We've got a place in the heavyweight class of a televised robot contest, and I need you to design our machine. It's a radio-controlled fighting robot with a wedge in front and a spinning weapon that can hit an opponent coming from any side. Our team builds and drives just one this year. The class limit is 100 kg, ready to fight. With the weapon turning, everything must stay inside the 1.6 m starting square, and it has to stand under 900 mm to fit our van.

A bout lasts three minutes on a flat indoor steel floor with debris about. Our chargers are for 24 V packs. I want 10 kJ in the weapon within 10 s, and it must catch machines as low as 130 mm. One dead weapon motor mustn't end our fight. Drive at 2 m/s or better, push with 700 N, and carry 1,000 N on the wedge. Heavy things inside must stay put at 100 g sideways and 10 g up or down. A hard hit may bend the weapon, but nothing may fly off, and we need to swap damaged bits and batteries in the 20 minutes between bouts. If signal or power goes, the weapon must stop within 60 s. We must be able to lock it in the pits, and switch the robot off with our hands outside the weapon's circle.

Our theme is a shark, and the stands should see it. The driver also has to see which way the robot faces while the weapon is a blur. A small metal fabrication shop is making it, with two people to put it together. For one robot there'll be no dies or moulds.

# The design

The weapon sets everything else, so I start there. It has to hit on all sides and share the robot with a wedge. A vertical disc at the front only hits forwards. A spinning shell round the body hits everywhere, but it wraps the very side where the wedge must be fixed. That leaves a rotor above the body, with arms that reach past it and teeth that hang down.

The starting square allows an 800 mm radius. I stop at 710 mm, because a longer arm bends at a lower tip force. With an inertia of about 5.8 kg m², 600 rpm (62.8 rad/s) stores 0.5 × 5.8 × 62.8² = 11.4 kJ.

A flat arm at rotor height would pass over a 130 mm opponent. Two arms bend down 33 degrees and strike between 144 and 163 mm above the floor, which suits taller machines. The other two are therefore straight bars, each with an L-shaped tooth under it that strikes between 97 and 117 mm. These low teeth clear the wedge by more than 40 mm.

**What a bite does**

No arm of 62 by 16 mm survives a full bite on a 100 kg opponent, so I make the arm the weak link and a spare. It is 42CrMo4 at 44 HRC, yielding at about 1,250 MPa. On the bent arm, the section through the outer screws has a plastic modulus of 7.7 cm³, and the tip is 332 mm further out. It folds at 1,250 × 7,700 / 332 = 29 kN. Each arm lies in a milled channel of the rotor plate, whose walls take the blow; the M12 screws only hold the arm down and in.

The plate is 7075 aluminium, since steel would weigh 2.8 times as much. It is milled all round as a four-spoked wheel. A thin sheet deck covers it as a 600 mm square box, and a green ring with two ramps stands on top.

The rotor turns on a fixed 40 mm spindle rather than a turning shaft. A fixed spindle gives me a still point above the rotor, and there I put a mast with a nylon shark jaw. That answers both the theme and the driver's question about heading. Two opposed 30208 taper bearings, 70 mm apart, carry the rotor, and a locknut sets them.

I estimate that an arm-bending blow puts 3 kN m on the spindle. Just above its collar, where a 20 mm bore runs up it, the modulus is 5.9 cm³, so it sees about 510 MPa, which pre-hardened 42CrMo4 bears once (yield 650), but the sharp corner there needs a fillet and a fatigue sum. Under it, doubled long rails and 50 mm cross rails should take about 5 kN m in pitch but only 3.5 in roll. That is a thin margin, to be worked out fully before welding.

**Getting power into the rotor**

A toothed belt to the hub is the obvious drive, but every bite would go back through it into the motor. Instead two 100 mm rubber tyres press up on the underside of the plate's rim at 250 mm radius. That gives 5 to 1, with slip as the overload clutch. Each tyre has its own 2.2 kW, 24 V motor, so one failure leaves the other driving, unless it seizes.

Each motor gives 7.6 N m at a 200 A limit, so the rotor gets 2 × 5 × 7.6 = 76 N m. Without drag that reaches speed in 5.8 × 62.8 / 76 = 4.8 s. With drag and falling voltage I expect just under 8 s.

Each tyre sits in a cradle that rocks on a pin 70 mm to one side. A 280 N spring acts at twice the tyre's lever. After 2 mm of tyre squeeze it gives (280 − 4 × 9) × 2, less some 30 N of weight: about 460 N. I place the pin on the side to which the track runs, so the tyre's pull eases it off the track. At a friction of 1 the press falls to 460 / (1 + 50/70) = 268 N, and the tyre slips at 13 N m, inside the coupling's rated 16. The 7.6 N m needs a friction of 0.43 when new and 0.55 on a worn tyre. The tyres lift with 920 N against a 33 kg rotor, so the bearings must hold it both ways.

**Floor, wedge and frame**

Two driven wheels do the pushing. A second pair would add two gearmotors of 3.3 kg each, which the class limit can't spare. Sprung ball casters, front and rear, keep the base level. They carry about 77 N each, so some 800 N stays on the wheels, and 700 N of push needs a friction of 0.87. On 200 mm wheels that push takes 35 N m each, and each 20:1 gearmotor can give 120 on this pack. At 240 rpm they run at 2.5 m/s.

The wedge is 4 mm steel at 22 degrees, with a bolted lip of wear plate. With 1,000 N on the lip's edge and no help from the floor, the plate bends over the rib ends 148 mm behind: 148 N m over 1.16 cm³, or about 130 MPa if its whole width shares the load. Six steel rods with skids stand out from every face but the front and rear ones and catch the robot when a blow tips it.

For one robot I want stock, saw cuts and laser profiles. The frame is an octagon of 25 mm S355 tube, 700 mm across its armour, MIG welded in a jig. The spindle's seat, gearbox pilots and pivot sleeves are machined after welding, because welding would pull them out of line. Armour is 3 mm 6061 sheet and the cover is routed polycarbonate. Hub, foot, axles and wheel centres are turned. The jaw, radio box and cable combs are printed in nylon powder, which needs no mould.

**Power and stopping**

Weapon and drive have separate 24 V nickel-cadmium packs. A start draws up to 400 A, which drops 6.4 V across the weapon pack's 16 milliohm; on a shared pack the wheels would feel that. At speed the weapon takes about 95 A, so 180 s uses 4.8 Ah of its 9.6, and each start adds about 0.45. The drive at full push takes 2 × 44 A, or 4.4 of 7.2 Ah.

The 300 A slow fuse carries 1.33 times its rating at the peak, so I order one whose curve shows 400 A for 10 s. It has the same body as the 200 A drive fuse, so the colour must be checked at each change of packs. Main leads are 16 mm² and motor branches 10 mm², with slack at each cradle. No wire enters the rotor.

When the signal stops, the weapon's controllers brake the rotor, and a failsafe board then drops the contactor. Each pack has a master switch in the rear panel, turned by a 500 mm key passed under the teeth; its handle stays about 135 mm outside their circle. In the pits a pin locks a bent arm to the frame.

The wheels and gearmotors go in first, then spindle, electrics, cradles and packs, then armour and wedge, and last the hub, rotor and mast. Arms unscrew and lift out from above. For a pack, one rear side panel comes off for the terminals, and the tray drops out on four screws.

**Verdicts**

- 100 kg: estimated at 98 kg, but cables, welds and paint could bring it to 99.9. To be weighed before we enter.
- 1.6 m square: met, with a 1,421 mm swept circle and the lip 680 mm ahead of centre.
- Under 900 mm: met, about 785 mm.
- 10 kJ in 10 s: 11.4 kJ in just under 8 s by estimate; to be tested.
- 130 mm opponents: met by the low teeth, 97 mm up. The bent arms pass over them.
- One motor dead: the other still drives, but by estimate its heat limit holds the rotor to about 320 rpm, or 3.3 kJ; to be tested. If the dead one seizes, its tyre digs in and brakes with some 100 N m at a friction of 0.55, against 38, so the coupling needs a release. Many restarts in a bout also cost speed.
- 2 m/s: met, 2.5.
- 700 N push: met in torque; grip to be tested, with softer tyres if it is under 0.87.
- 1,000 N on the wedge: met at the middle of the lip, with 130 of 355 MPa. On one corner, held off the floor, I get about 290 MPa in the plate; to be tested. In a charge the lip may rise by up to 2 mm.
- Three minutes on 24 V: met on charge for one start, 5.3 of 7.7 usable Ah; six take 7.5, too close until the draw is measured. The 200 A contactor carries up to 400 A for some seconds in each, which its maker's curve must allow; to be tested.
- Debris: the floor is open round the wheels to save weight, so some can get in. It needs guards, not yet in the model; to be tested.
- 100 g sideways, 10 g vertical: to be tested on trays and cradles. Unless its axle helps, each gearmotor puts 3.3 × 981 × 0.045 = 146 N m on its 4 mm bulkhead's foot: 420 MPa against 355, so that needs a brace.
- Bends but stays on: to be tested.
- 20-minute turnaround: to be timed. Two people need a hoist for it, as for assembly: packs go in from below, and the robot weighs 98 kg.
- Stop in 60 s: about 12 s braked and 35 s coasting by estimate; to be tested.
- Pit lock: met; even slipping tyres put only 380 N on the 10 mm pin.
- Hands outside the circle: met in reach, but the key passes only 15 mm under the teeth, so it needs a steady hand. A slip, or a tooth bent down in a fight, could throw the key at whoever holds it, so it goes in only with the transmitter off and the rotor at rest. If the rotor won't stop, everyone keeps away until its pack is flat. This stays open until the key has a guide tube and the team agrees.
- Shark and heading: met by the fixed jaw.

One question for the team is open: on its back this robot can't drive. Must it right itself?

design.py (build123d, millimetres) builds the pieces and their assembly, and ends with product, the parts list, where each made piece names the folder of its shop programs. Its other words: bodies: what moves as one, the first standing still; joins: how the copies of a body hold; joints: a tree, each at 0 in the pose drawn; stops: copies that meet at the end of a range; couples: gears, screws, belts and cables; rolls: how it runs on the floor; springs: their two ends; cables: drawn only; order: each copy with the way it comes from, and how far; show: about six seconds of the product at work; along: threaded on before the wire is fixed; beside: lies by the product; yearly: how many are made in a year; spec: the ratings, loads, sizes and flows of such a product; drives: what moves each axis. Part 1 of 4:

FILE: design.py
"""A heavyweight combat robot with a wedge and a friction-driven overhead rotor."""

import math
from functools import cache

from build123d import *


# ---------------------------------------------------------------- base
BASE_AF = 700  # across the flats of the octagon
BASE_BOTTOM = 30
BASE_TOP = 200
ARMOUR_T = 3
FLOOR_T = 3
COVER_T = 2
LIGHT_WALL = 1.5  # top rails and doublers
TUBE, TUBE_WALL, TUBE_R = 25, 2, 2  # square steel tube of the frame
RIVET_NUT_D, RIVET_NUT_L = 7, 11  # M5, in the tubes' walls
MITRE = 22.5
TAN_MITRE = math.tan(math.radians(MITRE))
RING_OUT = BASE_AF / 2 - ARMOUR_T
RING_MID = RING_OUT - TUBE / 2
RING_IN = RING_OUT - TUBE
FLOOR_Z = BASE_BOTTOM - FLOOR_T
RAIL_Z = BASE_BOTTOM + TUBE / 2
RAIL_TOP = BASE_BOTTOM + TUBE
COVER_Z = BASE_TOP - COVER_T
TOP_RAIL_Z = COVER_Z - TUBE / 2
POST_H = COVER_Z - TUBE - RAIL_TOP
POST_Z = RAIL_TOP + POST_H / 2
RING_RAIL_L = 2 * RING_MID * TAN_MITRE
LONG_RAIL_X = 70
DRIVE_RAIL_X = 205
DRIVE_RAIL_L = 2 * (RING_IN * math.sqrt(2) - DRIVE_RAIL_X)
CROSS_RAIL_L, CROSS_RAIL_W = DRIVE_RAIL_X - LONG_RAIL_X - TUBE, 50
DOUBLER_TOP, DOUBLER_END = RAIL_TOP + TUBE, 228  # a second tube on each long rail, from the cradle post to short of the spring
BAY_X = (LONG_RAIL_X + DRIVE_RAIL_X) / 2
WHEEL_BAY_X, WHEEL_BAY_R = DRIVE_RAIL_X + TUBE / 2, 8  # the floor is open from the drive rails to the ring, for lightness
FLOOR_SCREW_X = 90  # along each ring rail
CORNER_T, CORNER_LEG, CORNER_R = 2, 32, 3
ARMOUR_NUT_D, ARMOUR_NUT_L = 9, 13  # M6 rivet nuts in the corner posts
ARMOUR_SCREW_INSET, ARMOUR_SCREW_PITCH = 20, 86
ARMOUR_SCREWS = [(i * (RING_OUT * TAN_MITRE - ARMOUR_SCREW_INSET), POST_Z + j * ARMOUR_SCREW_PITCH / 2) for i in (-1, 1) for j in (-1, 1)]
WINDOW_AT, WINDOW_D, WINDOW_HOLE = (-25, 168), 30, 24  # aerial window in the front panel

# ---------------------------------------------------------------- outriggers
ROD_FACES = (1, 2, 3, 5, 6, 7)  # faces count anticlockwise from the front
ROD_D, ROD_L = 18, 200
ROD_SKID = 183  # from the inner end
ROD_FLAT_L, ROD_FLAT_T = 34, 12
ROD_BORE, ROD_BORE_L = 8, 90  # from the inner end, for lightness
ROD_SLEEVE_D, ROD_SOCKET_D = 22, ROD_D + 0.2

# ---------------------------------------------------------------- wedge
WEDGE_ANGLE = 22
WEDGE_TOP = (-352, 129)  # y and z of the plate's upper edge
WEDGE_T, WEDGE_L = 4, 328
WEDGE_TOP_W, WEDGE_BOTTOM_W, WEDGE_SLOPE_L = 294, 536, 352
LIP_T, LIP_L, LIP_LAND = 5, 48, 0.5
LIP_SCREWS = [(x, -316) for x in range(-240, 241, 120)]
WEDGE_SCREW_S, WEDGE_SCREW_PITCH = 93, 50
RIB_X, RIB_NOSE_Y = 75, -540
BRACKET_T = 4  # ribs and bulkheads
SADDLE_W, SADDLE_T = 32, 10

# ---------------------------------------------------------------- rotor
ROTOR_W, ROTOR_TOP, ROTOR_H = 600, 260, 53
DECK_T, DECK_R = 1.5, 2
ARM_W, ARM_T = 62, 16
SLOT_W, POCKET_W, POCKET_START = 63, 50, 192
BAR_ANGLES, BENT_ANGLES = (-45, 135), (45, 225)
BAR_START, BAR_END = 190, 625
BENT_START, BENT_KNEE, BENT_ANGLE, BENT_SLANT, BENT_R = 286, 557, 33, 190, 32
TOOTH_AT, TOOTH_T, TOOTH_Z, TOOTH_TIP, TOOTH_R = 557, 20, 107, 710, 40
ARM_SCREW_Y, ARM_SCREW_PITCH = 15, 70
BAR_SCREW, BENT_SCREW = 205, 305  # radius of the inner pair
BAR_OUTER_SCREW = BAR_SCREW + 2 * ARM_SCREW_PITCH  # a single one, which takes the tooth's bending off the pairs
PLATE_T = 20  # at the rim and under the arms
PLATE_TOP = ROTOR_TOP - ARM_T
PLATE_Z = PLATE_TOP - PLATE_T
PLATE_H = ROTOR_TOP - DECK_T - PLATE_Z  # boss, ribs and channel walls reach up to the deck
TRACK_R, TRACK_W, TRACK_SKIM, RIM_W = 250, 30, 1, 34
PLATE_BOSS_D, PLATE_FILLET, CHANNEL_W = 160, 10, ARM_W + 0.3
BAR_SPOKE_W, BAR_SPOKE_END = 86, 368
BENT_SPOKE = [(0, 36), (TRACK_R, 54), (385, 44)]  # radius and half width
PLATE_WEB, BAR_POCKET, BENT_POCKET, SPOKE_FLANGE, ISLAND_D = 4, (80, 182), (84, 226), 13, 18
LOCK_X, LOCK_D, LOCK_PIN_D, LOCK_GRIP = 60, 11, 10, 90  # in the pits a ball-lock pin goes through a bent arm and catches under the rear top rail
LOCK_R = math.hypot(RING_MID, LOCK_X)
STANDOFF_R = 281
RING_D, RING_T, RING_LOW, RING_HIGH, RING_TIP_ANGLE = 266, 5, 27, 95, -5
RING_FLANGE_D, RING_FLANGE_T, RING_SCREW_R = 204, 4, 114
SPACER_D, SPACER_H = 16, ARM_T - DECK_T

# ---------------------------------------------------------------- spindle and hub
SEAT, SEAT_T, SEAT_R = (160, 148), 10, 45
SEAT_TOP = DOUBLER_TOP + SEAT_T
FOOT_D, FOOT_T, FOOT_H, FOOT_PCD = 146, 15, 50, 120
FOOT_SPIGOT_D, FOOT_SPIGOT_H, FOOT_BOSS_D = 70, 29, (74, 56)
SPINDLE_Z = SEAT_TOP + FOOT_H  # underside of the collar
SPINDLE_D, SPINDLE_PRESS, SPINDLE_SPIGOT_L, SPINDLE_BORE, SPINDLE_BORE_L = 40, 0.08, 60, 20, 200
COLLAR_D, COLLAR_H = 50, 24
TAPER_D, TAPER_T, TAPER_CONE, TAPER_CUP, TAPER_SPACING = 80, 19.75, 18, 16, 70  # ISO 355 30208
LOWER_BEARING_Z = SPINDLE_Z + COLLAR_H
UPPER_BEARING_Z = LOWER_BEARING_Z + TAPER_SPACING + TAPER_T  # back face of its cone
RELIEF_Z, RELIEF_W, RELIEF_D = 251, 3, 37.6
THREAD_TOP, THREAD_PITCH = 266, 1.5  # M40 x 1.5 for a KM8 nut
TAB_W, TAB_R, TAB_T = 6, 17.5, 1.25  # MB8 tab washer
LAND_D, MAST_Z, STUB_D, STUB_TOP = 32, 278, 29.7, 352
HUB_D, HUB_BOTTOM, HUB_TOP, HUB_WAIST = 100, 155, 253, 72  # tab washer and locknut stand clear above its rim, open to a hook spanner
HUB_FLANGE_D, HUB_FLANGE_T, HUB_PCD, HUB_BARREL_D = 150, 15, 130, 94
LID_PCD, LID_SEAL_Z, LID_SEAL_D, LID_SEAL_T = 90, 5, 47, 7
HUB_SEAL_T = 8

# ---------------------------------------------------------------- lid, mast and jaw
LID_D, LID_H, LID_Z = 130, 15, 262
LID_SKIRT, LID_PILOT = LID_Z - HUB_TOP, 2
LID_BORE = 75  # leaves the 30208's cage its free diameter of 74
LID_RECESS, LID_RECESS_H = (102, 124), 11  # inner and outer diameter, and depth; lightens the brim from below
MAST_D, MAST_WALL, MAST_TOP = 34, 2, 612
CAP_T = 1.5  # head of the tube plugs
CROSSBAR_D, CROSSBAR_WALL, CROSSBAR_L, CROSSBAR_Z = 16, 1.5, 352, 598
MAST_COLLAR_W, MAST_COLLAR_H, MAST_COLLAR_FRONT, MAST_COLLAR_BACK, MAST_COLLAR_EDGE = 20, 86, 28, 14, 3
MAST_SCREWS = (20, 60)  # above the mast's foot
TIE_X, TIE_W, TIE_T, TIE_SPAN = 138, 5, 1.5, 36
CHIN_Z, CHIN_SADDLE, CHIN_TIE_SPAN = -159, (20, 26, 14), 6  # the chin rests against the back of the mast and is tied to it
JAW_PIT_D, JAW_PITS = 11, [(139, 98), (-139, 98), (-86, -62)]  # x and z of the holes in its front
JAW_WALL = 3
# Half a jaw from its middle to its hinge: inner x, z; outer x, z; y of the section's middle; half its depth. z counts from the crossbar.
UPPER_JAW = [(0, 164, 0, 182, 16, 10), (30, 160, 35, 184, 16, 12), (55, 150, 65, 185, 17, 15), (80, 135, 95, 162, 19, 14), (99, 115, 122, 134, 22, 13),
             (109, 93, 151, 104, 25, 16), (113, 64, 160, 66, 25, 19), (114, 32, 158, 29, 25, 20), (113, 4, 160, -1, 25, 20), (120, -22, 156, -25, 25, 15)]
LOWER_JAW = [(0, -149, 0, -169, 40, 10), (29, -143, 44, -161, 39, 11), (53, -127, 81, -135, 36, 13), (65, -95, 102, -100, 33, 15), (72, -54, 104, -64, 30, 14),
             (86, -19, 108, -37, 28, 12), (108, 3, 122, -26, 26, 11), (132, 6, 134, -16, 25, 9)]

# ---------------------------------------------------------------- weapon cradles
# Stations are distances from the rotor's axis along the tyre's shaft.
# The pivot lies on the side to which the track runs, so the tyre's own pull eases it off the track and a blow makes it slip.
PIVOT_X = -LONG_RAIL_X  # of the front cradle
TYRE_D, TYRE_W, TYRE_HUB_D, TYRE_CROWN = 100, 24, 70, 2
TYRE_Z = PLATE_Z + TRACK_SKIM - TYRE_D / 2
CHEEK_T, CHEEK_GAP, CHEEK_R, CHEEK_FOOT, CHEEK_DROP, EAR_R = 12, 28, 27, 76, 54, 14
INNER_CHEEK = TRACK_R - CHEEK_GAP / 2 - CHEEK_T
OUTER_CHEEK = TRACK_R + CHEEK_GAP / 2
MOTOR_FACE, MOTOR_D, MOTOR_L, MOTOR_PCD, MOTOR_SHAFT_D = 186, 76, 102, 50, 12
MOTOR_STUD = (MOTOR_D / 2 + 9, 95)  # sideways reach and station of the terminals
COUPLING_D, COUPLING_L, COUPLING_HUB, SPIDER_W, SPIDER_BORE = 30, 35, 11, 10, 10  # size 14; each shaft ends with its hub
TYRE_SHAFT_D = 17
BEARING_D, BEARING_W = 35, 10  # 6003
CLIP_W, CLIP_GROOVE_D, CLIP_LAND = 1.1, 16.2, 1.9  # DIN 471 17 x 1
COUPLING_KEY = (4, 4, 10, 2.5)
TYRE_KEY = (5, 5, 20, 3)  # DIN 6885: width, height, length, depth in the shaft
BED_T, BED_SLOT, BED_W, BED_SCREW_X, BED_RIM = 10, 2, 84, 25, 4
BED_TOP = TYRE_Z - CHEEK_DROP + BED_SLOT
BED_Z = BED_TOP - BED_T
PLATE_STATIONS = (MOTOR_FACE, INNER_CHEEK, OUTER_CHEEK)
PIVOT_D, BUSH_D, BUSH_L, BUSH_FLANGE, PIVOT_SLEEVE_D = 12, 14, 12, 1.3, 20
CRADLE_POST_H = 137
CRADLE_SWING = 1.5
# The spring gives 280 N at 9 N/mm: 460 N on a tyre that is squeezed 2 mm, and 385 N when it has worn 2 mm more.
SPRING_D, SPRING_WIRE, SPRING_COILS, SPRING_FITTED, SPRING_FREE = 30, 3.2, 6, 38, 69
SEAT_NUT_D, SEAT_NUT_T, SEAT_SPIGOT_D, SEAT_SPIGOT_H = 32, 8, 20, SPRING_FITTED - 3.8
STOP_NUT_GAP = 10  # lets the tyre rise 5 mm for squeeze, wear and run-out; the nut holds the cradle when the rotor is off
SEAT_NUT_Z = BED_Z - SPRING_FITTED - SEAT_NUT_T

# ---------------------------------------------------------------- wheels
WHEEL_D, WHEEL_W, WHEEL_X = 200, 50, 260
AXLE_Z = WHEEL_D / 2
RIM_D, RIM_T, WEB_T, WHEEL_BOSS_D = 148, 5, 8, 44
AXLE_D, AXLE_PLAY, AXLE_COLLAR_D = 25, 0.02, 32
FLANGE_PITCH, FLANGE_T, FLANGE_BEARING_W, FLANGE_HOLE, GRUB_Z = 75, 8, 20, 10, 17.5  # KFL005 flange unit
AXLE_POST_T = 3
BULKHEAD_X = DRIVE_RAIL_X - BRACKET_T / 2
INNER_BEARING_X = BULKHEAD_X + BRACKET_T
OUTER_BEARING_X = RING_IN + AXLE_POST_T
WHEEL_BOSS_L = 2 * (WHEEL_X - INNER_BEARING_X - FLANGE_BEARING_W)
GEARBOX, GEARBOX_PILOT = (68, 100, 86), 40
GEARBOX_SCREWS = [(-28, 33), (28, 33)]
SLEEVE_D, SLEEVE_X = 34, BULKHEAD_X - GEARBOX[0] - 2
AXLE_X = SLEEVE_X + 1
AXLE_HOLE = 36
WHEEL_KEY, GEARBOX_KEY = (8, 7, 50, 4), (8, 7, 45, 4)  # DIN 6885
DRIVE_MOTOR_X, DRIVE_MOTOR_END, DRIVE_STUD_Y, DRIVE_STUD_Z = -40, -204, -194, 8
# The casters are soft, so that the wheels keep four fifths of the weight. The tyres' sag takes 1.7 of their 2.5 mm, which sets the wedge's lip on the floor;
# in a charge the rear one bottoms with the lip under 2 mm up.
CASTER_Y, CASTER_BALL, CASTER_CUP, CASTER_PITCH, CASTER_H = 260, 30, 44, 62, 45

# ---------------------------------------------------------------- electrics
PACK, PACK_Y, PACK_TERMINAL = (98, 182), 148, (25, 70)  # both terminals face a rear side panel, the plus one outermost
WEAPON_PACK_H, DRIVE_PACK_H = 120, 90  # 20 sub-C cells in series; 4 and 3 such strings in parallel
TRAY_T, TRAY_LAP, TRAY_SCREW_Y, TRAY_PLAY = 3, 6, 60, 1
TRAY_WALL_T, TRAY_R, TRAY_H = 2, 2, 70
TRAY = tuple(size + 2 * (TRAY_WALL_T + TRAY_PLAY) for size in PACK)  # over its walls
FOAM_T, PAD, PAD_PITCH = 4, (90, 36), 70
PACK_Z = FLOOR_Z + FOAM_T
STRAP_W, STRAP_T, STRAP_Y, STRAP_NOTCH = 25, 1.5, 36, 2
BOSS_H, PLAIN_STUD, FUSED_STUD = 4, 16, 26  # M8 terminals, with room for two lugs, a spring washer and the nut
FUSE_W, FUSE_H, FUSE_BORE = 20, 10, 10.5  # cube fuses
LUG_W, LUG_T, LUG_BARREL, LUG_REACH = 15, 2.5, 8.5, (11, 26)  # for 16 mm2; where the barrel begins and ends
MOUNT_D, MOUNT_H, MOUNT_Y = 15, 10, (92, 178)
PANEL_T, PANEL_Y, PANEL_L = 3, 135, 102
PANEL_Z = DOUBLER_TOP + MOUNT_H
PANEL_TOP = PANEL_Z + PANEL_T
CONTROLLER, CONTROLLER_TERMINAL = (56, 70, 28), (10, 29)
WEAPON_CONTROLLER = (68, 70, 32)  # the next size up, with the same terminals and screws
DRIVE_CONTROLLER_X, WEAPON_CONTROLLER_X = 78, 46
CONTROLLER_SCREWS = [(-22, -18), (22, 18)]
CONTACTOR, CONTACTOR_Y, CONTACTOR_STUD = (46, 50, 38), 210, 14
CONTACTOR_SCREWS = [(-16, -16), (16, 16)]
SWITCH, SWITCH_X, SWITCH_Z, SWITCH_SCREW, SWITCH_STUD, SWITCH_BOSS = (44, 44, 42), 85, 78, 16, (12, 34), 7
SWITCH_KEY, SWITCH_KEY_L = 6, 500  # reaches the switches under the teeth, with the handle about 135 mm outside their circle
LAMP_X, LAMP_L, HOLDER_Z, HOLDER_L = 38, 24, 110, 30  # a lamp for each rail, and its fuse above it
BOX, BOX_WALL, BOX_FLOOR, BOX_BOSS, BOX_LEAD_Z = (88, 88, 34), 2.5, 3, (38, 38), 27
BOARD, BOARD_Y, BOARD_HOLE, BOARD_Z = (66, 36, 1.6), 22.5, (28.5, 13.5), 9
BOARD_PLUGS = {"J1": (0, 12), "J2": (15, 12), "J3": (-8, -12)}
RECEIVER, RECEIVER_Y, RADIO_PAD_T, WEAPON_LEAD_X, AERIAL_Z = (24, 40, 14), -19, 3, -18, 10
COMB_X, COMB_Z, COMB_SCREWS, COMB_POST_X = (112, BAY_X), 172, (152, 168), 125

# ---------------------------------------------------------------- standard sizes
PITCH = {4: 0.7, 5: 0.8, 6: 1, 8: 1.25, 10: 1.5, 12: 1.75, 16: 2}
CLEAR = {3: 3.4, 4: 4.5, 5: 5.5, 6: 6.6, 8: 9, 10: 11, 12: 13, 16: 17.5}
TAP_DRILL = {4: 3.3, 5: 4.2, 6: 5, 8: 6.8, 10: 8.5, 12: 10.2, 16: 14}
KEY_SIZE = {4: 3, 5: 4, 6: 5, 8: 6, 10: 8, 12: 10, 16: 14}
CAP_HEAD = {5: 8.5, 6: 10, 8: 13, 10: 16, 12: 18, 16: 24}
BUTTON_HEAD = {4: 7.6, 5: 9.5, 6: 10.5, 10: 17.5}
HEXAGON = {5: (8, 4.7), 8: (13, 6.8), 10: (16, 8.4), 12: (18, 10.8)}  # across flats, height of the nut
SINK = 2.24  # ISO 10642 head, in diameters
BOND = 0.05  # glue line under the tyres
WELD_GAP = 0.1  # round a sleeve that is welded in
CUP_PRESS = 0.08  # the cups turn, and stay tight in the warm aluminium hub
SHAFT_PRESS, RING_PLAY = 0.005, 0.01  # the 6003s are pressed on their shaft (k5), and the cheeks slide over them (H7)
PILOT = 2.3  # for 2.9 tapping screws

ON = (Align.CENTER, Align.CENTER, Align.MIN)
UNDER = (Align.CENTER, Align.CENTER, Align.MAX)
UP, DOWN = (0, 0, 1), (0, 0, -1)
SIDES = (1, -1)


# ================================================================ helpers
def polar(radius, angle):
    return radius * math.cos(math.radians(angle)), radius * math.sin(math.radians(angle))


def circle_of(diameter, count, start=0):
    return [polar(diameter / 2, start + 360 * k / count) for k in range(count)]


def corners(x, y):
    return [(i * x, j * y) for i in SIDES for j in SIDES]


def turn_xy(point, angle):
    c, s = polar(1, angle)
    return point[0] * c - point[1] * s, point[0] * s + point[1] * c


def aim(point, way=UP):
    """A place whose z axis points along way."""
    return Plane(origin=point, z_dir=way).location


def drill(places, d, depth):
    """Flat-bottomed holes down the z axis of each place."""
    with Locations(*places):
        Cylinder(d / 2, depth, align=UNDER, mode=Mode.SUBTRACT)


def tap_blind(places, d, depth):
    """Blind threads, with the core hole two pitches deeper."""
    drill(places, d, depth)
    drill(places, TAP_DRILL[d], depth + 2 * PITCH[d])


def countersink(places, d, depth):
    drill(places, CLEAR[d], depth)
    with Locations(*places):
        Cone(CLEAR[d] / 2, SINK * d / 2, (SINK * d - CLEAR[d]) / 2, align=UNDER, mode=Mode.SUBTRACT)


def chamfered(points):
    """The corners (r, z) of a turned section; a third number chamfers that corner."""
    out = []
    for k, (r, z, *size) in enumerate(points):
        for other in (points[k - 1], points[(k + 1) % len(points)]) if size else ():
            step = size[0] / math.hypot(other[0] - r, other[1] - z)
            out.append((r + (other[0] - r) * step, z + (other[1] - z) * step))
        if not size:
            out.append((r, z))
    return out


def section(points):
    with BuildSketch(Plane.XZ) as sketch:
        with BuildLine():
            Polyline(*chamfered(points), close=True)
        make_face()
    return sketch.sketch


def strip(plane, points, thickness, radius):
    """The section of a bent strip: points are the corners of its outside, all turning left; radius is the inside radius."""
    ways = [(Vector(b) - Vector(a)).normalized() for a, b in zip(points, points[1:])]
    lefts = [Vector(-w.Y, w.X) for w in ways]
    inside = [Vector(p) + (a + b) * (thickness / (1 + a.dot(b))) for p, a, b in zip(points, lefts[:1] + lefts, lefts + lefts[-1:])]
    with BuildSketch(plane) as sketch:
        with BuildLine():
            FilletPolyline(*points, radius=radius + thickness)
            FilletPolyline(*inside, radius=radius)
            Line(points[0], inside[0])
            Line(points[-1], inside[-1])
        make_face()
    return sketch.sketch


def tangent(centre, radius, point, side):
    """Where a line from point touches a circle."""
    dx, dy = point[0] - centre[0], point[1] - centre[1]
    x, y = polar(radius, math.degrees(math.atan2(dy, dx) + side * math.acos(radius / math.hypot(dx, dy))))
    return centre[0] + x, centre[1] + y


def tube(length, mitre=0, wall=TUBE_WALL, width=TUBE):
    """Frame tube along x; mitred ends leave its -y side the longer one."""
    slope = math.tan(math.radians(mitre)) * width
    with BuildPart() as part:
        with BuildSketch(Plane.YZ):
            RectangleRounded(width, TUBE, TUBE_R)
            Rectangle(width - 2 * wall, TUBE - 2 * wall, mode=Mode.SUBTRACT)
        extrude(amount=length / 2 + TUBE, both=True)
        with BuildSketch():
            Polygon((-length / 2 - slope, -width), (length / 2 + slope, -width), (length / 2 - slope, width), (slope - length / 2, width), align=None)
        extrude(amount=TUBE, both=True, mode=Mode.INTERSECT)
    return part.part


def tube_holes(xs, way):
    return [aim((x + way[0] * TUBE / 2, way[1] * TUBE / 2, way[2] * TUBE / 2), way) for x in xs]


def keyseat(key, middle, shaft_d):
    """The seat of a parallel key on the +x side of a shaft along z."""
    with BuildSketch(Plane.YZ.offset(shaft_d / 2 - key[3])) as sketch:
        with Locations((0, middle)):
            SlotOverall(key[2], key[0], rotation=90)
    extrude(sketch.sketch, amount=key[1], mode=Mode.SUBTRACT)


def keyway_reach(key, shaft_d):
    return shaft_d / 2 + key[1] - key[3] + 0.3


def keyway(key, shaft_d, length):
    """The keyway on the +x side of a bore along z."""
    Box(keyway_reach(key, shaft_d), key[0], 2 * length, align=(Align.MIN, Align.CENTER, Align.CENTER), mode=Mode.SUBTRACT)


# ================================================================ frame: one MIG weldment
# It is welded in a jig; the spindle's seat, the gearboxes' pilots and the sleeves are cut to size afterwards.
# The doubled long rails and the cross rails bear about 5 kN m of pitch and 3.5 of roll on the spindle; a blow that bends an arm puts 3 on it.
RAIL_SCREW_Y = [PACK_Y + s * TRAY_SCREW_Y for s in SIDES]
RAIL_NUTS = [s * y for s in SIDES for y in RAIL_SCREW_Y]  # along the long rails and the drive rails


def make_rod_rail():
    with BuildPart() as part:
        add(tube(RING_RAIL_L, MITRE))
        drill(tube_holes((-FLOOR_SCREW_X, FLOOR_SCREW_X), DOWN), RIVET_NUT_D, TUBE / 2)
        drill(tube_holes((0,), DOWN), CLEAR[5], TUBE / 2)
        drill(tube_holes((0,), (0, -1, 0)), ROD_SLEEVE_D + WELD_GAP, TUBE)
    return part.part


ROD_SLEEVE_SCREW = aim((0, -ROD_SLEEVE_D / 2, TUBE / 2), (0, -1, 0))


def make_rod_sleeve():
    """An outrigger's socket, welded into both walls of its rail. It bears 3 kN on the skid, under which the rod itself begins to bend."""
    with BuildPart() as part:
        add(make_ring(ROD_SOCKET_D, ROD_SLEEVE_D, TUBE))
        drill([ROD_SLEEVE_SCREW], CLEAR[5], ROD_SLEEVE_D / 2)
    return part.part


def make_end_rail():
    with BuildPart() as part:
        add(tube(RING_RAIL_L, MITRE))
        drill(tube_holes((-FLOOR_SCREW_X, FLOOR_SCREW_X), DOWN), RIVET_NUT_D, TUBE / 2)
    return part.part


def make_top_rail():
    with BuildPart() as part:
        add(tube(RING_RAIL_L, MITRE, LIGHT_WALL))
        drill(tube_holes((0,), UP), RIVET_NUT_D, TUBE / 2)
        drill(tube_holes((-LOCK_X, LOCK_X), UP), LOCK_PIN_D + 0.2, TUBE)
    return part.part


def make_long_rail():
    with BuildPart() as part:
        add(tube(2 * RING_IN))
        drill(tube_holes(RAIL_NUTS, DOWN), RIVET_NUT_D, TUBE / 2)
        drill(tube_holes((-TRACK_R,), UP), CLEAR[8], TUBE)  # spring stud
    return part.part


DOUBLER_POST = TRACK_R - TUBE / 2
MOUNT_NUTS = [s * y for s in SIDES for y in MOUNT_Y]


def make_rail_doubler():
    """Stitch welded to its long rail along both sides; drawn from the robot's middle."""
    with BuildPart() as part:
        with Locations(((DOUBLER_POST - DOUBLER_END) / 2, 0)):
            add(tube(DOUBLER_POST + DOUBLER_END, wall=LIGHT_WALL))
        drill(tube_holes(MOUNT_NUTS, UP), RIVET_NUT_D, TUBE / 2)
    return part.part


def make_drive_rail():
    with BuildPart() as part:
        add(tube(DRIVE_RAIL_L, 45))
        drill(tube_holes(RAIL_NUTS, DOWN), RIVET_NUT_D, TUBE / 2)
    return part.part


def make_cross_rail():
    with BuildPart() as part:
        add(tube(CROSS_RAIL_L, width=CROSS_RAIL_W))
        drill(tube_holes((0,), DOWN), RIVET_NUT_D, TUBE / 2)
    return part.part


def make_cradle_post():
    with BuildPart() as part:
        add(tube(CRADLE_POST_H))
        drill(tube_holes((TYRE_Z - RAIL_TOP - CRADLE_POST_H / 2,), (0, 1, 0)), PIVOT_SLEEVE_D + WELD_GAP, TUBE)
    return part.part


def make_pivot_sleeve():
    """Backs the two bronze bushes over the post's whole width: 150 MPa on them when the cradle takes 100 g."""
    return make_ring(BUSH_D, PIVOT_SLEEVE_D, TUBE)


CORNER_HOLES = [Rot(0, -turn, 0) * aim((x, s * ARMOUR_SCREW_PITCH / 2, 0), DOWN) for turn, x in ((0, -ARMOUR_SCREW_INSET), (2 * MITRE, ARMOUR_SCREW_INSET)) for s in SIDES]


def make_corner_post():
    with BuildPart() as part:
        extrude(strip(Plane.XZ, [(-CORNER_LEG, 0), (0, 0), polar(CORNER_LEG, 2 * MITRE)], CORNER_T, CORNER_R), amount=POST_H / 2, both=True)
        drill(CORNER_HOLES, ARMOUR_NUT_D, CORNER_T + 1)
    return part.part


SEAT_BORE = FOOT_SPIGOT_D + 0.1


def make_spindle_seat():
    with BuildPart() as part:
        with BuildSketch():
            RectangleRounded(*SEAT, SEAT_R)
            Circle(SEAT_BORE / 2, mode=Mode.SUBTRACT)
            with Locations(*circle_of(FOOT_PCD, 6, 30)):
                Circle(12 / 2, mode=Mode.SUBTRACT)
        extrude(amount=SEAT_T)
    return part.part


FLANGE_SCREWS = [(s * FLANGE_PITCH / 2, 0) for s in SIDES]


def make_bulkhead():
    foot, top = RAIL_TOP - AXLE_Z, GEARBOX[2] / 2 + 3
    with BuildPart() as part:
        with BuildSketch() as sketch:
            Polygon((-65, foot), (65, foot), (44, top), (-44, top), align=None)
            fillet(sketch.vertices().group_by(Axis.Y)[-1], 8)
            Circle(GEARBOX_PILOT / 2, mode=Mode.SUBTRACT)
            with Locations(*FLANGE_SCREWS, *GEARBOX_SCREWS):
                Circle(CLEAR[8] / 2, mode=Mode.SUBTRACT)
        extrude(amount=BRACKET_T)
    return part.part


def make_axle_post():
    with BuildPart() as part:
        with BuildSketch():
            with Locations((0, POST_Z - AXLE_Z)):
                Rectangle(100, POST_H)
            Circle(AXLE_HOLE / 2, mode=Mode.SUBTRACT)
            with Locations(*FLANGE_SCREWS):
                Circle(FLANGE_HOLE / 2, mode=Mode.SUBTRACT)  # the bearing is lined up with the axle, then bolted
            with Locations((0, GEARBOX_SCREWS[0][1] + 8)):
                RectangleRounded(76, 32, 8, mode=Mode.SUBTRACT)  # lets a driver through to the gearbox screws
        extrude(amount=AXLE_POST_T)
    return part.part


def under_wedge(y):
    """Height of the wedge's underside."""
    slope = math.radians(WEDGE_ANGLE)
    return WEDGE_TOP[1] + (y - WEDGE_TOP[0]) * math.tan(slope) - WEDGE_T / math.cos(slope)


def make_wedge_rib():
    """Drawn from the lower front edge of the frame."""
    nose, root, top = RIB_NOSE_Y + RING_OUT, under_wedge(-RING_OUT) - BASE_BOTTOM, TUBE + POST_H
    with BuildPart() as part:
        with BuildSketch():
            Polygon((nose, 0), (0, 0), (0, TUBE), (TUBE, TUBE), (TUBE, top), (0, top), (0, root), (nose, under_wedge(RIB_NOSE_Y) - BASE_BOTTOM), align=None)
            with Locations((-38, 41)):
                Circle(24, mode=Mode.SUBTRACT)
            with Locations((-118, 24)):
                Circle(12, mode=Mode.SUBTRACT)
        extrude(amount=BRACKET_T)
    return part.part


def make_wedge_saddle():
    with BuildPart() as part:
        with BuildSketch():
            Rectangle(2 * RIB_X - BRACKET_T, SADDLE_W)
            with GridLocations(WEDGE_SCREW_PITCH, 0, 3, 1):
                Circle(10 / 2, mode=Mode.SUBTRACT)
        extrude(amount=SADDLE_T)
    return part.part


# ================================================================ floor, armour, cover
TRAY_SCREWS = [(i * x, y) for i in SIDES for x in (LONG_RAIL_X, DRIVE_RAIL_X) for y in RAIL_SCREW_Y]  # these hold the floor too
FLOOR_SCREWS = ([turn_xy((s * FLOOR_SCREW_X, -RING_MID), 45 * k) for k in range(8) for s in SIDES] + [(s * BAY_X, 0) for s in SIDES]
                + [(x, -y) for x, y in TRAY_SCREWS])
ROD_SCREWS = [turn_xy((0, -RING_MID), 45 * k) for k in ROD_FACES]
COVER_SCREWS = circle_of(2 * RING_MID, 8)
COMB_POSTS = [(s * COMB_POST_X, 0) for s in SIDES]  # hold the cover's middle down, under the rotor
CASTER_SCREWS = corners(CASTER_PITCH / 2, CASTER_Y)
CONTACTOR_HOLES = [(x, CONTACTOR_Y + y) for x, y in CONTACTOR_SCREWS]
SPRING_STUDS = [(-s * PIVOT_X, -s * TRACK_R) for s in SIDES]
PACKS = [(s * BAY_X, PACK_Y) for s in SIDES]  # weapon pack right, drive pack left


def wheel_bay():
    with BuildSketch() as sketch:
        RegularPolygon(RING_IN, 8, major_radius=False, rotation=MITRE)
        split(bisect_by=Plane.YZ.offset(WHEEL_BAY_X))
        fillet(sketch.vertices(), WHEEL_BAY_R)
    return sketch.sketch


def make_floor():
    with BuildPart() as part:
        with BuildSketch():
            RegularPolygon(RING_OUT - 2, 8, major_radius=False, rotation=MITRE)
            with PolarLocations(0, 2):
                add(wheel_bay(), mode=Mode.SUBTRACT)
            with GridLocations(0, 2 * CASTER_Y, 1, 2):
                Circle(CASTER_CUP / 2 + 0.5, mode=Mode.SUBTRACT)
            with Locations(*FLOOR_SCREWS, *ROD_SCREWS, *CASTER_SCREWS, *TRAY_SCREWS):
                Circle(CLEAR[5] / 2, mode=Mode.SUBTRACT)
            with Locations(*SPRING_STUDS):
                Circle(CLEAR[8] / 2, mode=Mode.SUBTRACT)
            with Locations(*CONTACTOR_HOLES):
                Circle(CLEAR[4] / 2, mode=Mode.SUBTRACT)
            with Locations(*PACKS):  # the trays' end walls bear on these edges
                RectangleRounded(TRAY[0] + 2 * STRAP_T + 1, TRAY[1] + 0.6, 2, mode=Mode.SUBTRACT)
        extrude(amount=FLOOR_T)
    return part.part


def armour_blank():
    """A panel's outline and screw holes; y is the height above the floor."""
    with BuildSketch() as sketch:
        with Locations((0, (BASE_BOTTOM + BASE_TOP) / 2)):
            Rectangle(2 * RING_OUT * TAN_MITRE - 1.2, BASE_TOP - BASE_BOTTOM)
        with Locations(*ARMOUR_SCREWS):
            Circle(CLEAR[6] / 2, mode=Mode.SUBTRACT)
    return sketch.sketch


def make_side_panel():
    with BuildPart() as part:
        with BuildSketch():
            add(armour_blank())
            with Locations((0, RAIL_Z - TUBE / 2)):
                SlotCenterToCenter(TUBE, ROD_D + 1, rotation=90, mode=Mode.SUBTRACT)
        extrude(amount=ARMOUR_T)
    return part.part


def make_front_panel():
    with BuildPart() as part:
        with BuildSketch():
            add(armour_blank())
            with GridLocations(2 * RIB_X, 0, 2, 1):
                Rectangle(BRACKET_T + 1, 2 * math.ceil(under_wedge(-RING_OUT) + 0.5), mode=Mode.SUBTRACT)
            with Locations(WINDOW_AT):
                Circle(WINDOW_HOLE / 2 + 0.1, mode=Mode.SUBTRACT)
        extrude(amount=ARMOUR_T)
    return part.part


def make_rear_panel():
    with BuildPart() as part:
        with BuildSketch():
            add(armour_blank())
            with Locations(*[(s * LAMP_X, z) for s in SIDES for z in (SWITCH_Z, HOLDER_Z)]):
                Circle(6.15, mode=Mode.SUBTRACT)  # lamps and fuse holders
            with Locations((0, SWITCH_Z)):
                with GridLocations(2 * SWITCH_X, 0, 2, 1):
                    Circle(8, mode=Mode.SUBTRACT)
                    with GridLocations(0, 2 * SWITCH_SCREW, 1, 2):
                        Circle(CLEAR[5] / 2, mode=Mode.SUBTRACT)
        extrude(amount=ARMOUR_T)
    return part.part


WINDOW_SECTION = [(0, 2), (WINDOW_D / 2, 2, 1), (WINDOW_D / 2, 0), (WINDOW_HOLE / 2, 0), (WINDOW_HOLE / 2, 0.2 - ARMOUR_T, 0.4), (0, 0.2 - ARMOUR_T)]


def make_aerial_window():
    with BuildPart() as part:
        revolve(section(WINDOW_SECTION))
    return part.part


def make_top_cover():
    motor_bay, tyre_bay = (HUB_D / 2, MOTOR_FACE), (MOTOR_FACE - 4, OUTER_CHEEK + CHEEK_T + 6)
    with BuildPart() as part:
        with BuildSketch() as sketch:
            RegularPolygon(RING_OUT - 1, 8, major_radius=False, rotation=MITRE)
            Circle(HUB_FLANGE_D / 2 + 3, mode=Mode.SUBTRACT)  # lifts off over the hub
            for (near, far), width in ((motor_bay, MOTOR_D - 4), (tyre_bay, TYRE_D + 4)):
                with GridLocations(0, near + far, 1, 2):
                    RectangleRounded(width, far - near, 6, mode=Mode.SUBTRACT)
            with GridLocations(2 * WHEEL_X, 0, 2, 1):
                RectangleRounded(WHEEL_W + 10, 80, 6, mode=Mode.SUBTRACT)
            with Locations(*COVER_SCREWS, *COMB_POSTS):
                Circle(3, mode=Mode.SUBTRACT)
            with Locations(*corners(LOCK_X, RING_MID)):  # the lock pin passes whichever way round the cover lies
                Circle(LOCK_D / 2 + 1, mode=Mode.SUBTRACT)
        extrude(amount=COVER_T)
    return part.part


ROD_SECTION = [(0, ROD_L), (ROD_D / 2, ROD_L, 1), (ROD_D / 2, 0, 1), (0, 0)]


def make_outrigger():
    with BuildPart() as part:
        revolve(section(ROD_SECTION))
        for side in SIDES:
            with Locations((side * (ROD_FLAT_T + ROD_D) / 2, 0, ROD_L)):
                Box(ROD_D, ROD_D, 2 * ROD_FLAT_L, mode=Mode.SUBTRACT)
        drill([aim((0, 0, 0), DOWN)], ROD_BORE, ROD_BORE_L)
        drill([aim((ROD_D / 2, 0, ROD_SKID), (1, 0, 0))], 10.5, ROD_D)
        drill([aim((ROD_D / 2, 0, TUBE / 2), (1, 0, 0))], 5, ROD_D)
    return part.part


# ================================================================ wedge: drawn from its upper edge, down the slope toward -y
def wedge_outline(start, end):
    half = [(WEDGE_TOP_W + (WEDGE_BOTTOM_W - WEDGE_TOP_W) * s / WEDGE_SLOPE_L) / 2 for s in (start, end)]
    return (half[0], -start), (-half[0], -start), (-half[1], -end), (half[1], -end)


WEDGE_SCREWS = [(k * WEDGE_SCREW_PITCH, -WEDGE_SCREW_S) for k in (-1, 0, 1)]


def make_wedge():
    with BuildPart() as part:
        with BuildSketch():
            Polygon(*wedge_outline(0, WEDGE_L), align=None)
            with Locations(*WEDGE_SCREWS):
                Circle(CLEAR[10] / 2, mode=Mode.SUBTRACT)
            with Locations(*LIP_SCREWS):
                Circle(5 / 2, mode=Mode.SUBTRACT)
        extrude(amount=WEDGE_T)
    return part.part


LIP_BEVEL = (LIP_T - LIP_LAND) / math.tan(math.radians(WEDGE_ANGLE))


def make_wedge_lip():
    with BuildPart() as part:
        with BuildSketch():
            Polygon(*wedge_outline(WEDGE_SLOPE_L - LIP_L, WEDGE_SLOPE_L), align=None)
        extrude(amount=LIP_T)
        with BuildSketch(Plane.YZ):  # the bevel lies parallel to the floor
            Polygon((-WEDGE_SLOPE_L, 0), (LIP_BEVEL - WEDGE_SLOPE_L, 0), (-WEDGE_SLOPE_L, LIP_T - LIP_LAND), align=None)
        extrude(amount=WEDGE_BOTTOM_W, both=True, mode=Mode.SUBTRACT)
        countersink([(x, y, LIP_T) for x, y in LIP_SCREWS], 5, LIP_T)
    return part.part


# ================================================================ spindle and hub
FOOT_SECTION = [(SPINDLE_D / 2, FOOT_H, 1), (FOOT_BOSS_D[1] / 2, FOOT_H), (FOOT_BOSS_D[0] / 2, FOOT_T), (FOOT_D / 2, FOOT_T, 1), (FOOT_D / 2, 0, 0.5),
                (FOOT_SPIGOT_D / 2, 0), (FOOT_SPIGOT_D / 2, -SEAT_T), (SPINDLE_D / 2, -FOOT_SPIGOT_H), (CLEAR[16] / 2, -FOOT_SPIGOT_H),
                (CLEAR[16] / 2, FOOT_H - SPINDLE_SPIGOT_L - 1), (SPINDLE_D / 2, FOOT_H - SPINDLE_SPIGOT_L - 1)]


def make_spindle_foot():
    with BuildPart() as part:
        revolve(section(FOOT_SECTION))
        drill([(x, y, FOOT_T) for x, y in circle_of(FOOT_PCD, 6, 30)], CLEAR[12], FOOT_T)
    return part.part


SPINDLE_SECTION = [(0, STUB_TOP - SPINDLE_Z), (STUB_D / 2, STUB_TOP - SPINDLE_Z, 1), (STUB_D / 2, MAST_Z - SPINDLE_Z), (LAND_D / 2, MAST_Z - SPINDLE_Z, 0.4),
                   (LAND_D / 2, THREAD_TOP - SPINDLE_Z), (SPINDLE_D / 2, THREAD_TOP - SPINDLE_Z, 1), (SPINDLE_D / 2, COLLAR_H), (COLLAR_D / 2, COLLAR_H, 0.5),
                   (COLLAR_D / 2, 0, 0.5), ((SPINDLE_D + SPINDLE_PRESS) / 2, 0), ((SPINDLE_D + SPINDLE_PRESS) / 2, -SPINDLE_SPIGOT_L, 1), (0, -SPINDLE_SPIGOT_L)]
SPINDLE_TAP = 31
TAB_SLOT_Z = THREAD_TOP - SPINDLE_Z - 4
TAB_SLOT = (TAB_W + 0.2, TAB_W, 24, SPINDLE_D / 2 - TAB_R + 0.2)


def make_spindle():
    with BuildPart() as part:
        revolve(section(SPINDLE_SECTION))
        low = RELIEF_Z - SPINDLE_Z
        revolve(section([(RELIEF_D / 2, low), (COLLAR_D / 2, low), (COLLAR_D / 2, low + RELIEF_W), (RELIEF_D / 2, low + RELIEF_W)]), mode=Mode.SUBTRACT)
        keyseat(TAB_SLOT, TAB_SLOT_Z, SPINDLE_D)
        drill([(0, 0, STUB_TOP - SPINDLE_Z)], SPINDLE_BORE, SPINDLE_BORE_L)
        tap_blind([aim((0, 0, -SPINDLE_SPIGOT_L), DOWN)], 16, SPINDLE_TAP)
        drill([aim((0, STUB_D / 2, MAST_Z - SPINDLE_Z + z), (0, 1, 0)) for z in MAST_SCREWS], CLEAR[5], STUB_D)
    return part.part


# The hub is drawn from the face that carries the rotor plate.
HUB_SHOULDERS = (LOWER_BEARING_Z + TAPER_T - PLATE_Z, UPPER_BEARING_Z - TAPER_T - PLATE_Z)
CUP_SEAT_R = (TAPER_D - CUP_PRESS) / 2
HUB_SECTION = [(CUP_SEAT_R, HUB_TOP - PLATE_Z, 0.5), (HUB_D / 2 - 0.05, HUB_TOP - PLATE_Z, 0.5), (HUB_D / 2 - 0.05, 0), (HUB_FLANGE_D / 2, 0, 0.5),
               (HUB_FLANGE_D / 2, -HUB_FLANGE_T, 1), (HUB_BARREL_D / 2, -HUB_FLANGE_T, 3), (HUB_BARREL_D / 2, HUB_BOTTOM - PLATE_Z, 1), (CUP_SEAT_R, HUB_BOTTOM - PLATE_Z, 0.5),
               (CUP_SEAT_R, HUB_SHOULDERS[0]), (HUB_WAIST / 2, HUB_SHOULDERS[0]), (HUB_WAIST / 2, HUB_SHOULDERS[1]), (CUP_SEAT_R, HUB_SHOULDERS[1])]
HUB_SCREWS = circle_of(HUB_PCD, 8, MITRE)
LID_SCREWS = circle_of(LID_PCD, 4)
LID_TAP = 13


def make_hub():
    with BuildPart() as part:
        revolve(section(HUB_SECTION))
        drill(HUB_SCREWS, 10, HUB_FLANGE_T)
        tap_blind([(x, y, HUB_TOP - PLATE_Z) for x, y in LID_SCREWS], 5, LID_TAP)
    return part.part


LID_SECTION = [(MAST_D / 2 + 1, LID_H), (LID_D / 2, LID_H, 2), (LID_D / 2, 0, 0.5), (HUB_D / 2 - 0.2, 0), (HUB_D / 2 - 0.2, -LID_SKIRT, 0.5), (CUP_SEAT_R - 0.06, -LID_SKIRT),
               (CUP_SEAT_R - 0.06, -LID_SKIRT - LID_PILOT, 0.5), (LID_BORE / 2, -LID_SKIRT - LID_PILOT), (LID_BORE / 2, LID_SEAL_Z), (LID_SEAL_D / 2, LID_SEAL_Z, 0.5),
               (LID_SEAL_D / 2, LID_SEAL_Z + LID_SEAL_T), (MAST_D / 2 + 1, LID_SEAL_Z + LID_SEAL_T)]


def make_hub_lid():
    with BuildPart() as part:
        revolve(section(LID_SECTION))
        with BuildSketch():
            Circle(LID_RECESS[1] / 2)
            Circle(LID_RECESS[0] / 2, mode=Mode.SUBTRACT)
        extrude(amount=LID_RECESS_H, mode=Mode.SUBTRACT)
        countersink([(x, y, LID_H) for x, y in LID_SCREWS], 5, LID_H + LID_SKIRT)
    return part.part


# ================================================================ rotor
def arm_screws(first):
    return [(first + k * ARM_SCREW_PITCH, s * ARM_SCREW_Y) for k in (0, 1) for s in SIDES]


# At 600 rpm each low tooth pulls with 6 kN and bends its bar with 0.6 kN m: 310 MPa (44 HRC, yield 1250). The ribbed spoke lets the track rise 0.7 mm.
# Each arm lies in a channel of the plate, whose walls take a blow as a couple (160 kN a side, of the 190 that they bear); the screws hold it down and in.
# The arm is the weak link, and a spare: it bends at about 29 kN on its tip, with 400 MPa in the plate (yield 480), and stays on.
# Opposite arms are ground to the same mass within 5 g, and the rotor is balanced on its bearings with washers under the four deck screws.
BAR_SCREWS = arm_screws(BAR_SCREW) + [(BAR_OUTER_SCREW, 0)]
ARM_SCREWS = [turn_xy(p, a) for screws, angles in ((BAR_SCREWS, BAR_ANGLES), (arm_screws(BENT_SCREW), BENT_ANGLES)) for a in angles for p in screws]
LOCK_HOLES = [polar(LOCK_R, a) for a in BENT_ANGLES]
TOOTH_SCREWS = [turn_xy((TOOTH_AT, s * ARM_SCREW_Y), a) for a in BAR_ANGLES for s in SIDES]
RING_SCREWS = circle_of(2 * RING_SCREW_R, 4, 45)
STANDOFFS = circle_of(2 * STANDOFF_R, 4)
STANDOFF_D = 8.7
DECK_FLAT = ROTOR_W / 2 - DECK_T - DECK_R  # where the deck's bends begin
SPOKE_PLANE = Plane.XY.rotated((0, 0, BENT_ANGLES[0]))  # the plate's sketches have x along the bent arms and y along the bars
HUB_SCREW_SINK = CAP_HEAD[10] + 2


def both_sides(stations):
    return [(r, -half) for r, half in stations] + stations[::-1]


def plate_outline():
    with BuildSketch() as sketch:
        Circle(TRACK_R + RIM_W / 2)
        Circle(TRACK_R - RIM_W / 2, mode=Mode.SUBTRACT)
        Circle(PLATE_BOSS_D / 2)
        Rectangle(BAR_SPOKE_W, 2 * BAR_SPOKE_END)
        with PolarLocations(0, 2):
            Polygon(*both_sides(BENT_SPOKE), align=None)
        with PolarLocations(STANDOFF_R - 12, 4, 45):
            SlotOverall(48, 24)
        fillet([v for v in sketch.vertices() if math.hypot(v.X, v.Y) < TRACK_R + RIM_W / 2 + 1], PLATE_FILLET)
        Rectangle(2 * DECK_FLAT, 2 * DECK_FLAT, rotation=45, mode=Mode.INTERSECT)
    return sketch.sketch

def plate_ribs():
    """What stands above the arms' seats: the boss, a rib along each side of the bars, and a wall on each side of the bent arms."""
    with BuildSketch() as sketch:
        Circle(PLATE_BOSS_D / 2)
        Rectangle(BAR_SPOKE_W, 2 * BAR_SPOKE_END)
        fillet([v for v in sketch.vertices() if abs(v.Y) < PLATE_BOSS_D], PLATE_FILLET)
        with PolarLocations(BENT_START, 2):
            Rectangle(ROTOR_W, 2 * ARM_W, align=(Align.MIN, Align.CENTER))
            Rectangle(ROTOR_W, CHANNEL_W, align=(Align.MIN, Align.CENTER), mode=Mode.SUBTRACT)
        with PolarLocations(BAR_POCKET[0], 2, 90):
            RectangleRounded(ROTOR_W, CHANNEL_W, PLATE_FILLET, align=(Align.MIN, Align.CENTER), mode=Mode.SUBTRACT)
        add(plate_outline(), mode=Mode.INTERSECT)
    return sketch.sketch


def spoke_pocket(stations):
    """Along x, round the island that takes a ring screw."""
    with BuildSketch() as sketch:
        Polygon(*both_sides(stations), align=None)
        fillet(sketch.vertices(), PLATE_FILLET)
        with Locations((RING_SCREW_R, 0)):
            Circle(ISLAND_D / 2, mode=Mode.SUBTRACT)
    return sketch.sketch


SPOKE_POCKETS = {BAR_ANGLES: [(r, CHANNEL_W / 2) for r in BAR_POCKET],
                 BENT_ANGLES: [(r, BENT_SPOKE[0][1] + (BENT_SPOKE[1][1] - BENT_SPOKE[0][1]) * r / TRACK_R - SPOKE_FLANGE) for r in BENT_POCKET]}


def make_rotor_plate():
    """A four-spoked wheel, milled all round. The underside of its rim is the friction track."""
    with BuildPart() as part:
        extrude(SPOKE_PLANE * plate_outline(), amount=PLATE_T, dir=UP)
        extrude(SPOKE_PLANE.offset(PLATE_T) * plate_ribs(), amount=PLATE_H - PLATE_T, dir=UP)
        with BuildSketch(Plane.XY.offset(PLATE_WEB)):
            for angles, stations in SPOKE_POCKETS.items():
                with PolarLocations(0, 2, angles[0]):
                    add(spoke_pocket(stations))
        extrude(amount=PLATE_T - PLATE_WEB, mode=Mode.SUBTRACT)
        with BuildSketch():
            Circle(TRACK_R + TRACK_W / 2)
            Circle(TRACK_R - TRACK_W / 2, mode=Mode.SUBTRACT)
        extrude(amount=TRACK_SKIM, mode=Mode.SUBTRACT)
        drill([(0, 0, PLATE_H)], HUB_D, PLATE_H)
        drill([(x, y, PLATE_H) for x, y in HUB_SCREWS], HUB_SCREW_SINK, PLATE_H - PLATE_T)
        for places, d in ((HUB_SCREWS, CLEAR[10]), (ARM_SCREWS, 12), (RING_SCREWS, 6), (STANDOFFS, CLEAR[6]), (LOCK_HOLES, LOCK_D)):
            drill([(x, y, PLATE_T) for x, y in places], d, PLATE_T)
    return part.part


DECK_BEND_L = 2 * (DECK_FLAT - SLOT_W / math.sqrt(2))
SKIRT_L, SKIRT_WING = ROTOR_W - 2 * DECK_T - 0.6, ROTOR_H - ARM_T - 0.5


def deck_top():
    with BuildSketch() as sketch:
        Rectangle(2 * DECK_FLAT, 2 * DECK_FLAT)
        for angles, start, width in ((BAR_ANGLES, BAR_START - 0.5, SLOT_W), (BENT_ANGLES, BENT_START - 0.5, SLOT_W), (BENT_ANGLES, POCKET_START, POCKET_W)):
            with PolarLocations(start, 2, angles[0]):
                Rectangle(ROTOR_W, width, align=(Align.MIN, Align.CENTER), mode=Mode.SUBTRACT)
        Circle(HUB_D / 2 + 0.5, mode=Mode.SUBTRACT)
        for places, d in ((RING_SCREWS, CLEAR[6]), (STANDOFFS, STANDOFF_D), (HUB_SCREWS, HUB_SCREW_SINK)):  # the hub screws come out through the deck
            with Locations(*places):
                Circle(d / 2, mode=Mode.SUBTRACT)
    return sketch.sketch


def make_deck():
    """The rotor's skin, drawn from its upper face: a sheet with four skirts, slotted for the arms."""
    with BuildPart() as skirt:
        extrude(strip(Plane.XZ, [(ROTOR_W / 2, -ROTOR_H), (ROTOR_W / 2, 0), (DECK_FLAT - 10, 0)], DECK_T, DECK_R), amount=DECK_BEND_L / 2, both=True)
        split(bisect_by=Plane.YZ.offset(DECK_FLAT))
        with Locations(((ROTOR_W - DECK_T) / 2, 0, -ROTOR_H)):
            Box(DECK_T, SKIRT_L, SKIRT_WING, align=ON)
    with BuildPart() as part:
        extrude(deck_top(), amount=DECK_T, dir=DOWN)
        with PolarLocations(0, 4):
            add(skirt.part)
    return part.part


SPACER_SECTION = [(CLEAR[6] / 2, SPACER_H), (SPACER_D / 2, SPACER_H, 0.5), (SPACER_D / 2, 0, 0.5), (CLEAR[6] / 2, 0)]


def make_deck_spacer():
    with BuildPart() as part:
        revolve(section(SPACER_SECTION))
    return part.part


# The arms are drawn along x from the rotor's axis, with the rotor's top at z = 0.
def make_straight_bar():
    with BuildPart() as part:
        with Locations(((BAR_START + BAR_END) / 2, 0)):
            Box(BAR_END - BAR_START, ARM_W, ARM_T, align=UNDER)
        countersink(BAR_SCREWS + [(TOOTH_AT, s * ARM_SCREW_Y) for s in SIDES], 12, ARM_T)
    return part.part


BENT_TIP = 707  # cut plumb, so that the lower edge is a chisel


def make_bent_arm():
    x, z = polar(BENT_SLANT, -BENT_ANGLE)
    with BuildPart() as part:
        extrude(strip(Plane.XZ, [(BENT_KNEE + x, z), (BENT_KNEE, 0), (BENT_START, 0)], ARM_T, BENT_R - ARM_T / 2), amount=ARM_W / 2, both=True)
        split(bisect_by=Plane.YZ.offset(BENT_TIP), keep=Keep.BOTTOM)
        countersink(arm_screws(BENT_SCREW), 12, ARM_T)
        drill([(LOCK_R, 0)], LOCK_D, ARM_T)
    return part.part


TOOTH_TAP = 27


def make_low_tooth():
    """Fillet welded under the bar, front and back; its two screws keep it on should a weld crack."""
    back, low = TOOTH_AT - TOOTH_T / 2, TOOTH_Z - TOOTH_T / 2 - ROTOR_TOP
    with BuildPart() as part:
        extrude(strip(Plane.XZ, [(back, -ARM_T), (back, low), (TOOTH_TIP, low)], TOOTH_T, TOOTH_R - TOOTH_T / 2), amount=ARM_W / 2, both=True)
        tap_blind([(TOOTH_AT, s * ARM_SCREW_Y, -ARM_T) for s in SIDES], 12, TOOTH_TAP)
    return part.part


def make_ring_tooth():
    """Half of the green ring: a rolled strip whose top climbs clockwise to a tip on +x."""
    outer, inner, rise = RING_D / 2, RING_D / 2 - RING_T, RING_HIGH - RING_LOW
    lead = 2 * rise
    with BuildPart() as part:
        revolve(section([(inner, 0), (outer, 0), (outer, RING_HIGH + 5), (inner, RING_HIGH + 5)]), revolution_arc=180)
        start = Vector(*polar(outer, -10), RING_HIGH + lead * 10 / 360)
        radial = Vector(*polar(1, -10))
        above = Face(Wire.make_polygon([start - radial * 15, start + radial * 10, start + radial * 10 + Vector(0, 0, 100), start - radial * 15 + Vector(0, 0, 100)]))
        ramp = Edge.make_helix(lead, lead * 200 / 360, outer, center=(0, 0, start.Z), normal=DOWN, lefthand=True)
        first = ramp.position_at(0)
        sweep(above, ramp.rotate(Axis.Z, -10 - math.degrees(math.atan2(first.Y, first.X))), is_frenet=True, mode=Mode.SUBTRACT)
    return part.part


def make_ring_flange():
    with BuildPart() as part:
        with BuildSketch():
            Circle(RING_D / 2 - RING_T - 0.2)
            Circle(RING_FLANGE_D / 2, mode=Mode.SUBTRACT)
            with Locations(*RING_SCREWS):
                Circle(CLEAR[6] / 2, mode=Mode.SUBTRACT)
        extrude(amount=RING_FLANGE_T)
    return part.part


# ================================================================ mast and jaw
def make_mast():
    with BuildPart() as part:
        with BuildSketch():
            Circle(MAST_D / 2)
            Circle(MAST_D / 2 - MAST_WALL, mode=Mode.SUBTRACT)
        extrude(amount=MAST_TOP - MAST_Z)
        drill([aim((MAST_D / 2, 0, CROSSBAR_Z - MAST_Z), (1, 0, 0))], CROSSBAR_D + 0.2, MAST_D)
        drill([aim((0, MAST_D / 2, z), (0, 1, 0)) for z in MAST_SCREWS], CLEAR[5], MAST_D)
    return part.part


def make_crossbar():
    with BuildPart() as part:
        with BuildSketch(Plane.YZ):
            Circle(CROSSBAR_D / 2)
            Circle(CROSSBAR_D / 2 - CROSSBAR_WALL, mode=Mode.SUBTRACT)
        extrude(amount=CROSSBAR_L / 2, both=True)
    return part.part


MAST_COLLAR_TAP = 7.5


def make_mast_collar():
    """The red saddle at the mast's foot, drawn about the mast's axis. It is the nut of the two screws that pin the mast."""
    with BuildPart() as part:
        with BuildSketch():
            with Locations((0, -(MAST_COLLAR_FRONT + MAST_COLLAR_BACK) / 2)):
                Rectangle(MAST_COLLAR_W, MAST_COLLAR_FRONT - MAST_COLLAR_BACK)
            Circle(MAST_D / 2, mode=Mode.SUBTRACT)
        extrude(amount=MAST_COLLAR_H)
        chamfer(part.edges().filter_by(Axis.Z).group_by(Axis.Y)[0], MAST_COLLAR_EDGE)
        tap_blind([aim((0, -MAST_COLLAR_BACK, z), (0, 1, 0)) for z in MAST_SCREWS], 5, MAST_COLLAR_TAP + MAST_D / 2 - MAST_COLLAR_BACK)
    return part.part


def jaw_rows(half, steps=2):
    """The rows of a whole jaw, hinge to hinge, with rows between them on a smooth curve."""
    rows = [(-a, b, -c, d, e, f) for a, b, c, d, e, f in half[:0:-1]] + half
    ends = [[2 * u - v for u, v in zip(rows[0], rows[1])], *rows, [2 * u - v for u, v in zip(rows[-1], rows[-2])]]
    blend = lambda a, b, c, d, t: b + t * (c - a + t * (2 * a - 5 * b + 4 * c - d + t * (3 * (b - c) + d - a))) / 2
    return [[blend(*column, i / steps) for column in zip(*ends[k:k + 4])] for k in range(len(rows) - 1) for i in range(steps)] + [rows[-1]]


def jaw_point(row, across, deep):
    """across: -1 at the inner rim, 1 at the outer; deep: -1 at the front, 1 at the back."""
    return Vector((row[0] + row[2] + across * (row[2] - row[0])) / 2, row[4] + deep * row[5], (row[1] + row[3] + across * (row[3] - row[1])) / 2)


def jaw_section(row):
    points = [jaw_point(row, *polar(1, 45 * k)) for k in range(9)]
    return Wire([Edge.make_spline(points[:5], [(0, 1, 0), (0, -1, 0)]), Edge.make_spline(points[4:], [(0, -1, 0), (0, 1, 0)])])


def tie_loop(inner, outer):
    with BuildSketch(Plane.YZ) as sketch:
        with Locations((TIE_SPAN / 2, 0)):
            SlotCenterToCenter(TIE_SPAN, 2 * outer)
            SlotCenterToCenter(TIE_SPAN, 2 * inner, mode=Mode.SUBTRACT)
    return sketch.sketch


def chin_loop(inner, outer):
    with BuildSketch(Plane.XY.offset(CHIN_Z)) as sketch:
        with Locations((0, CHIN_TIE_SPAN / 2)):
            SlotCenterToCenter(CHIN_TIE_SPAN, 2 * outer, rotation=90)
            SlotCenterToCenter(CHIN_TIE_SPAN, 2 * inner, rotation=90, mode=Mode.SUBTRACT)
    return sketch.sketch
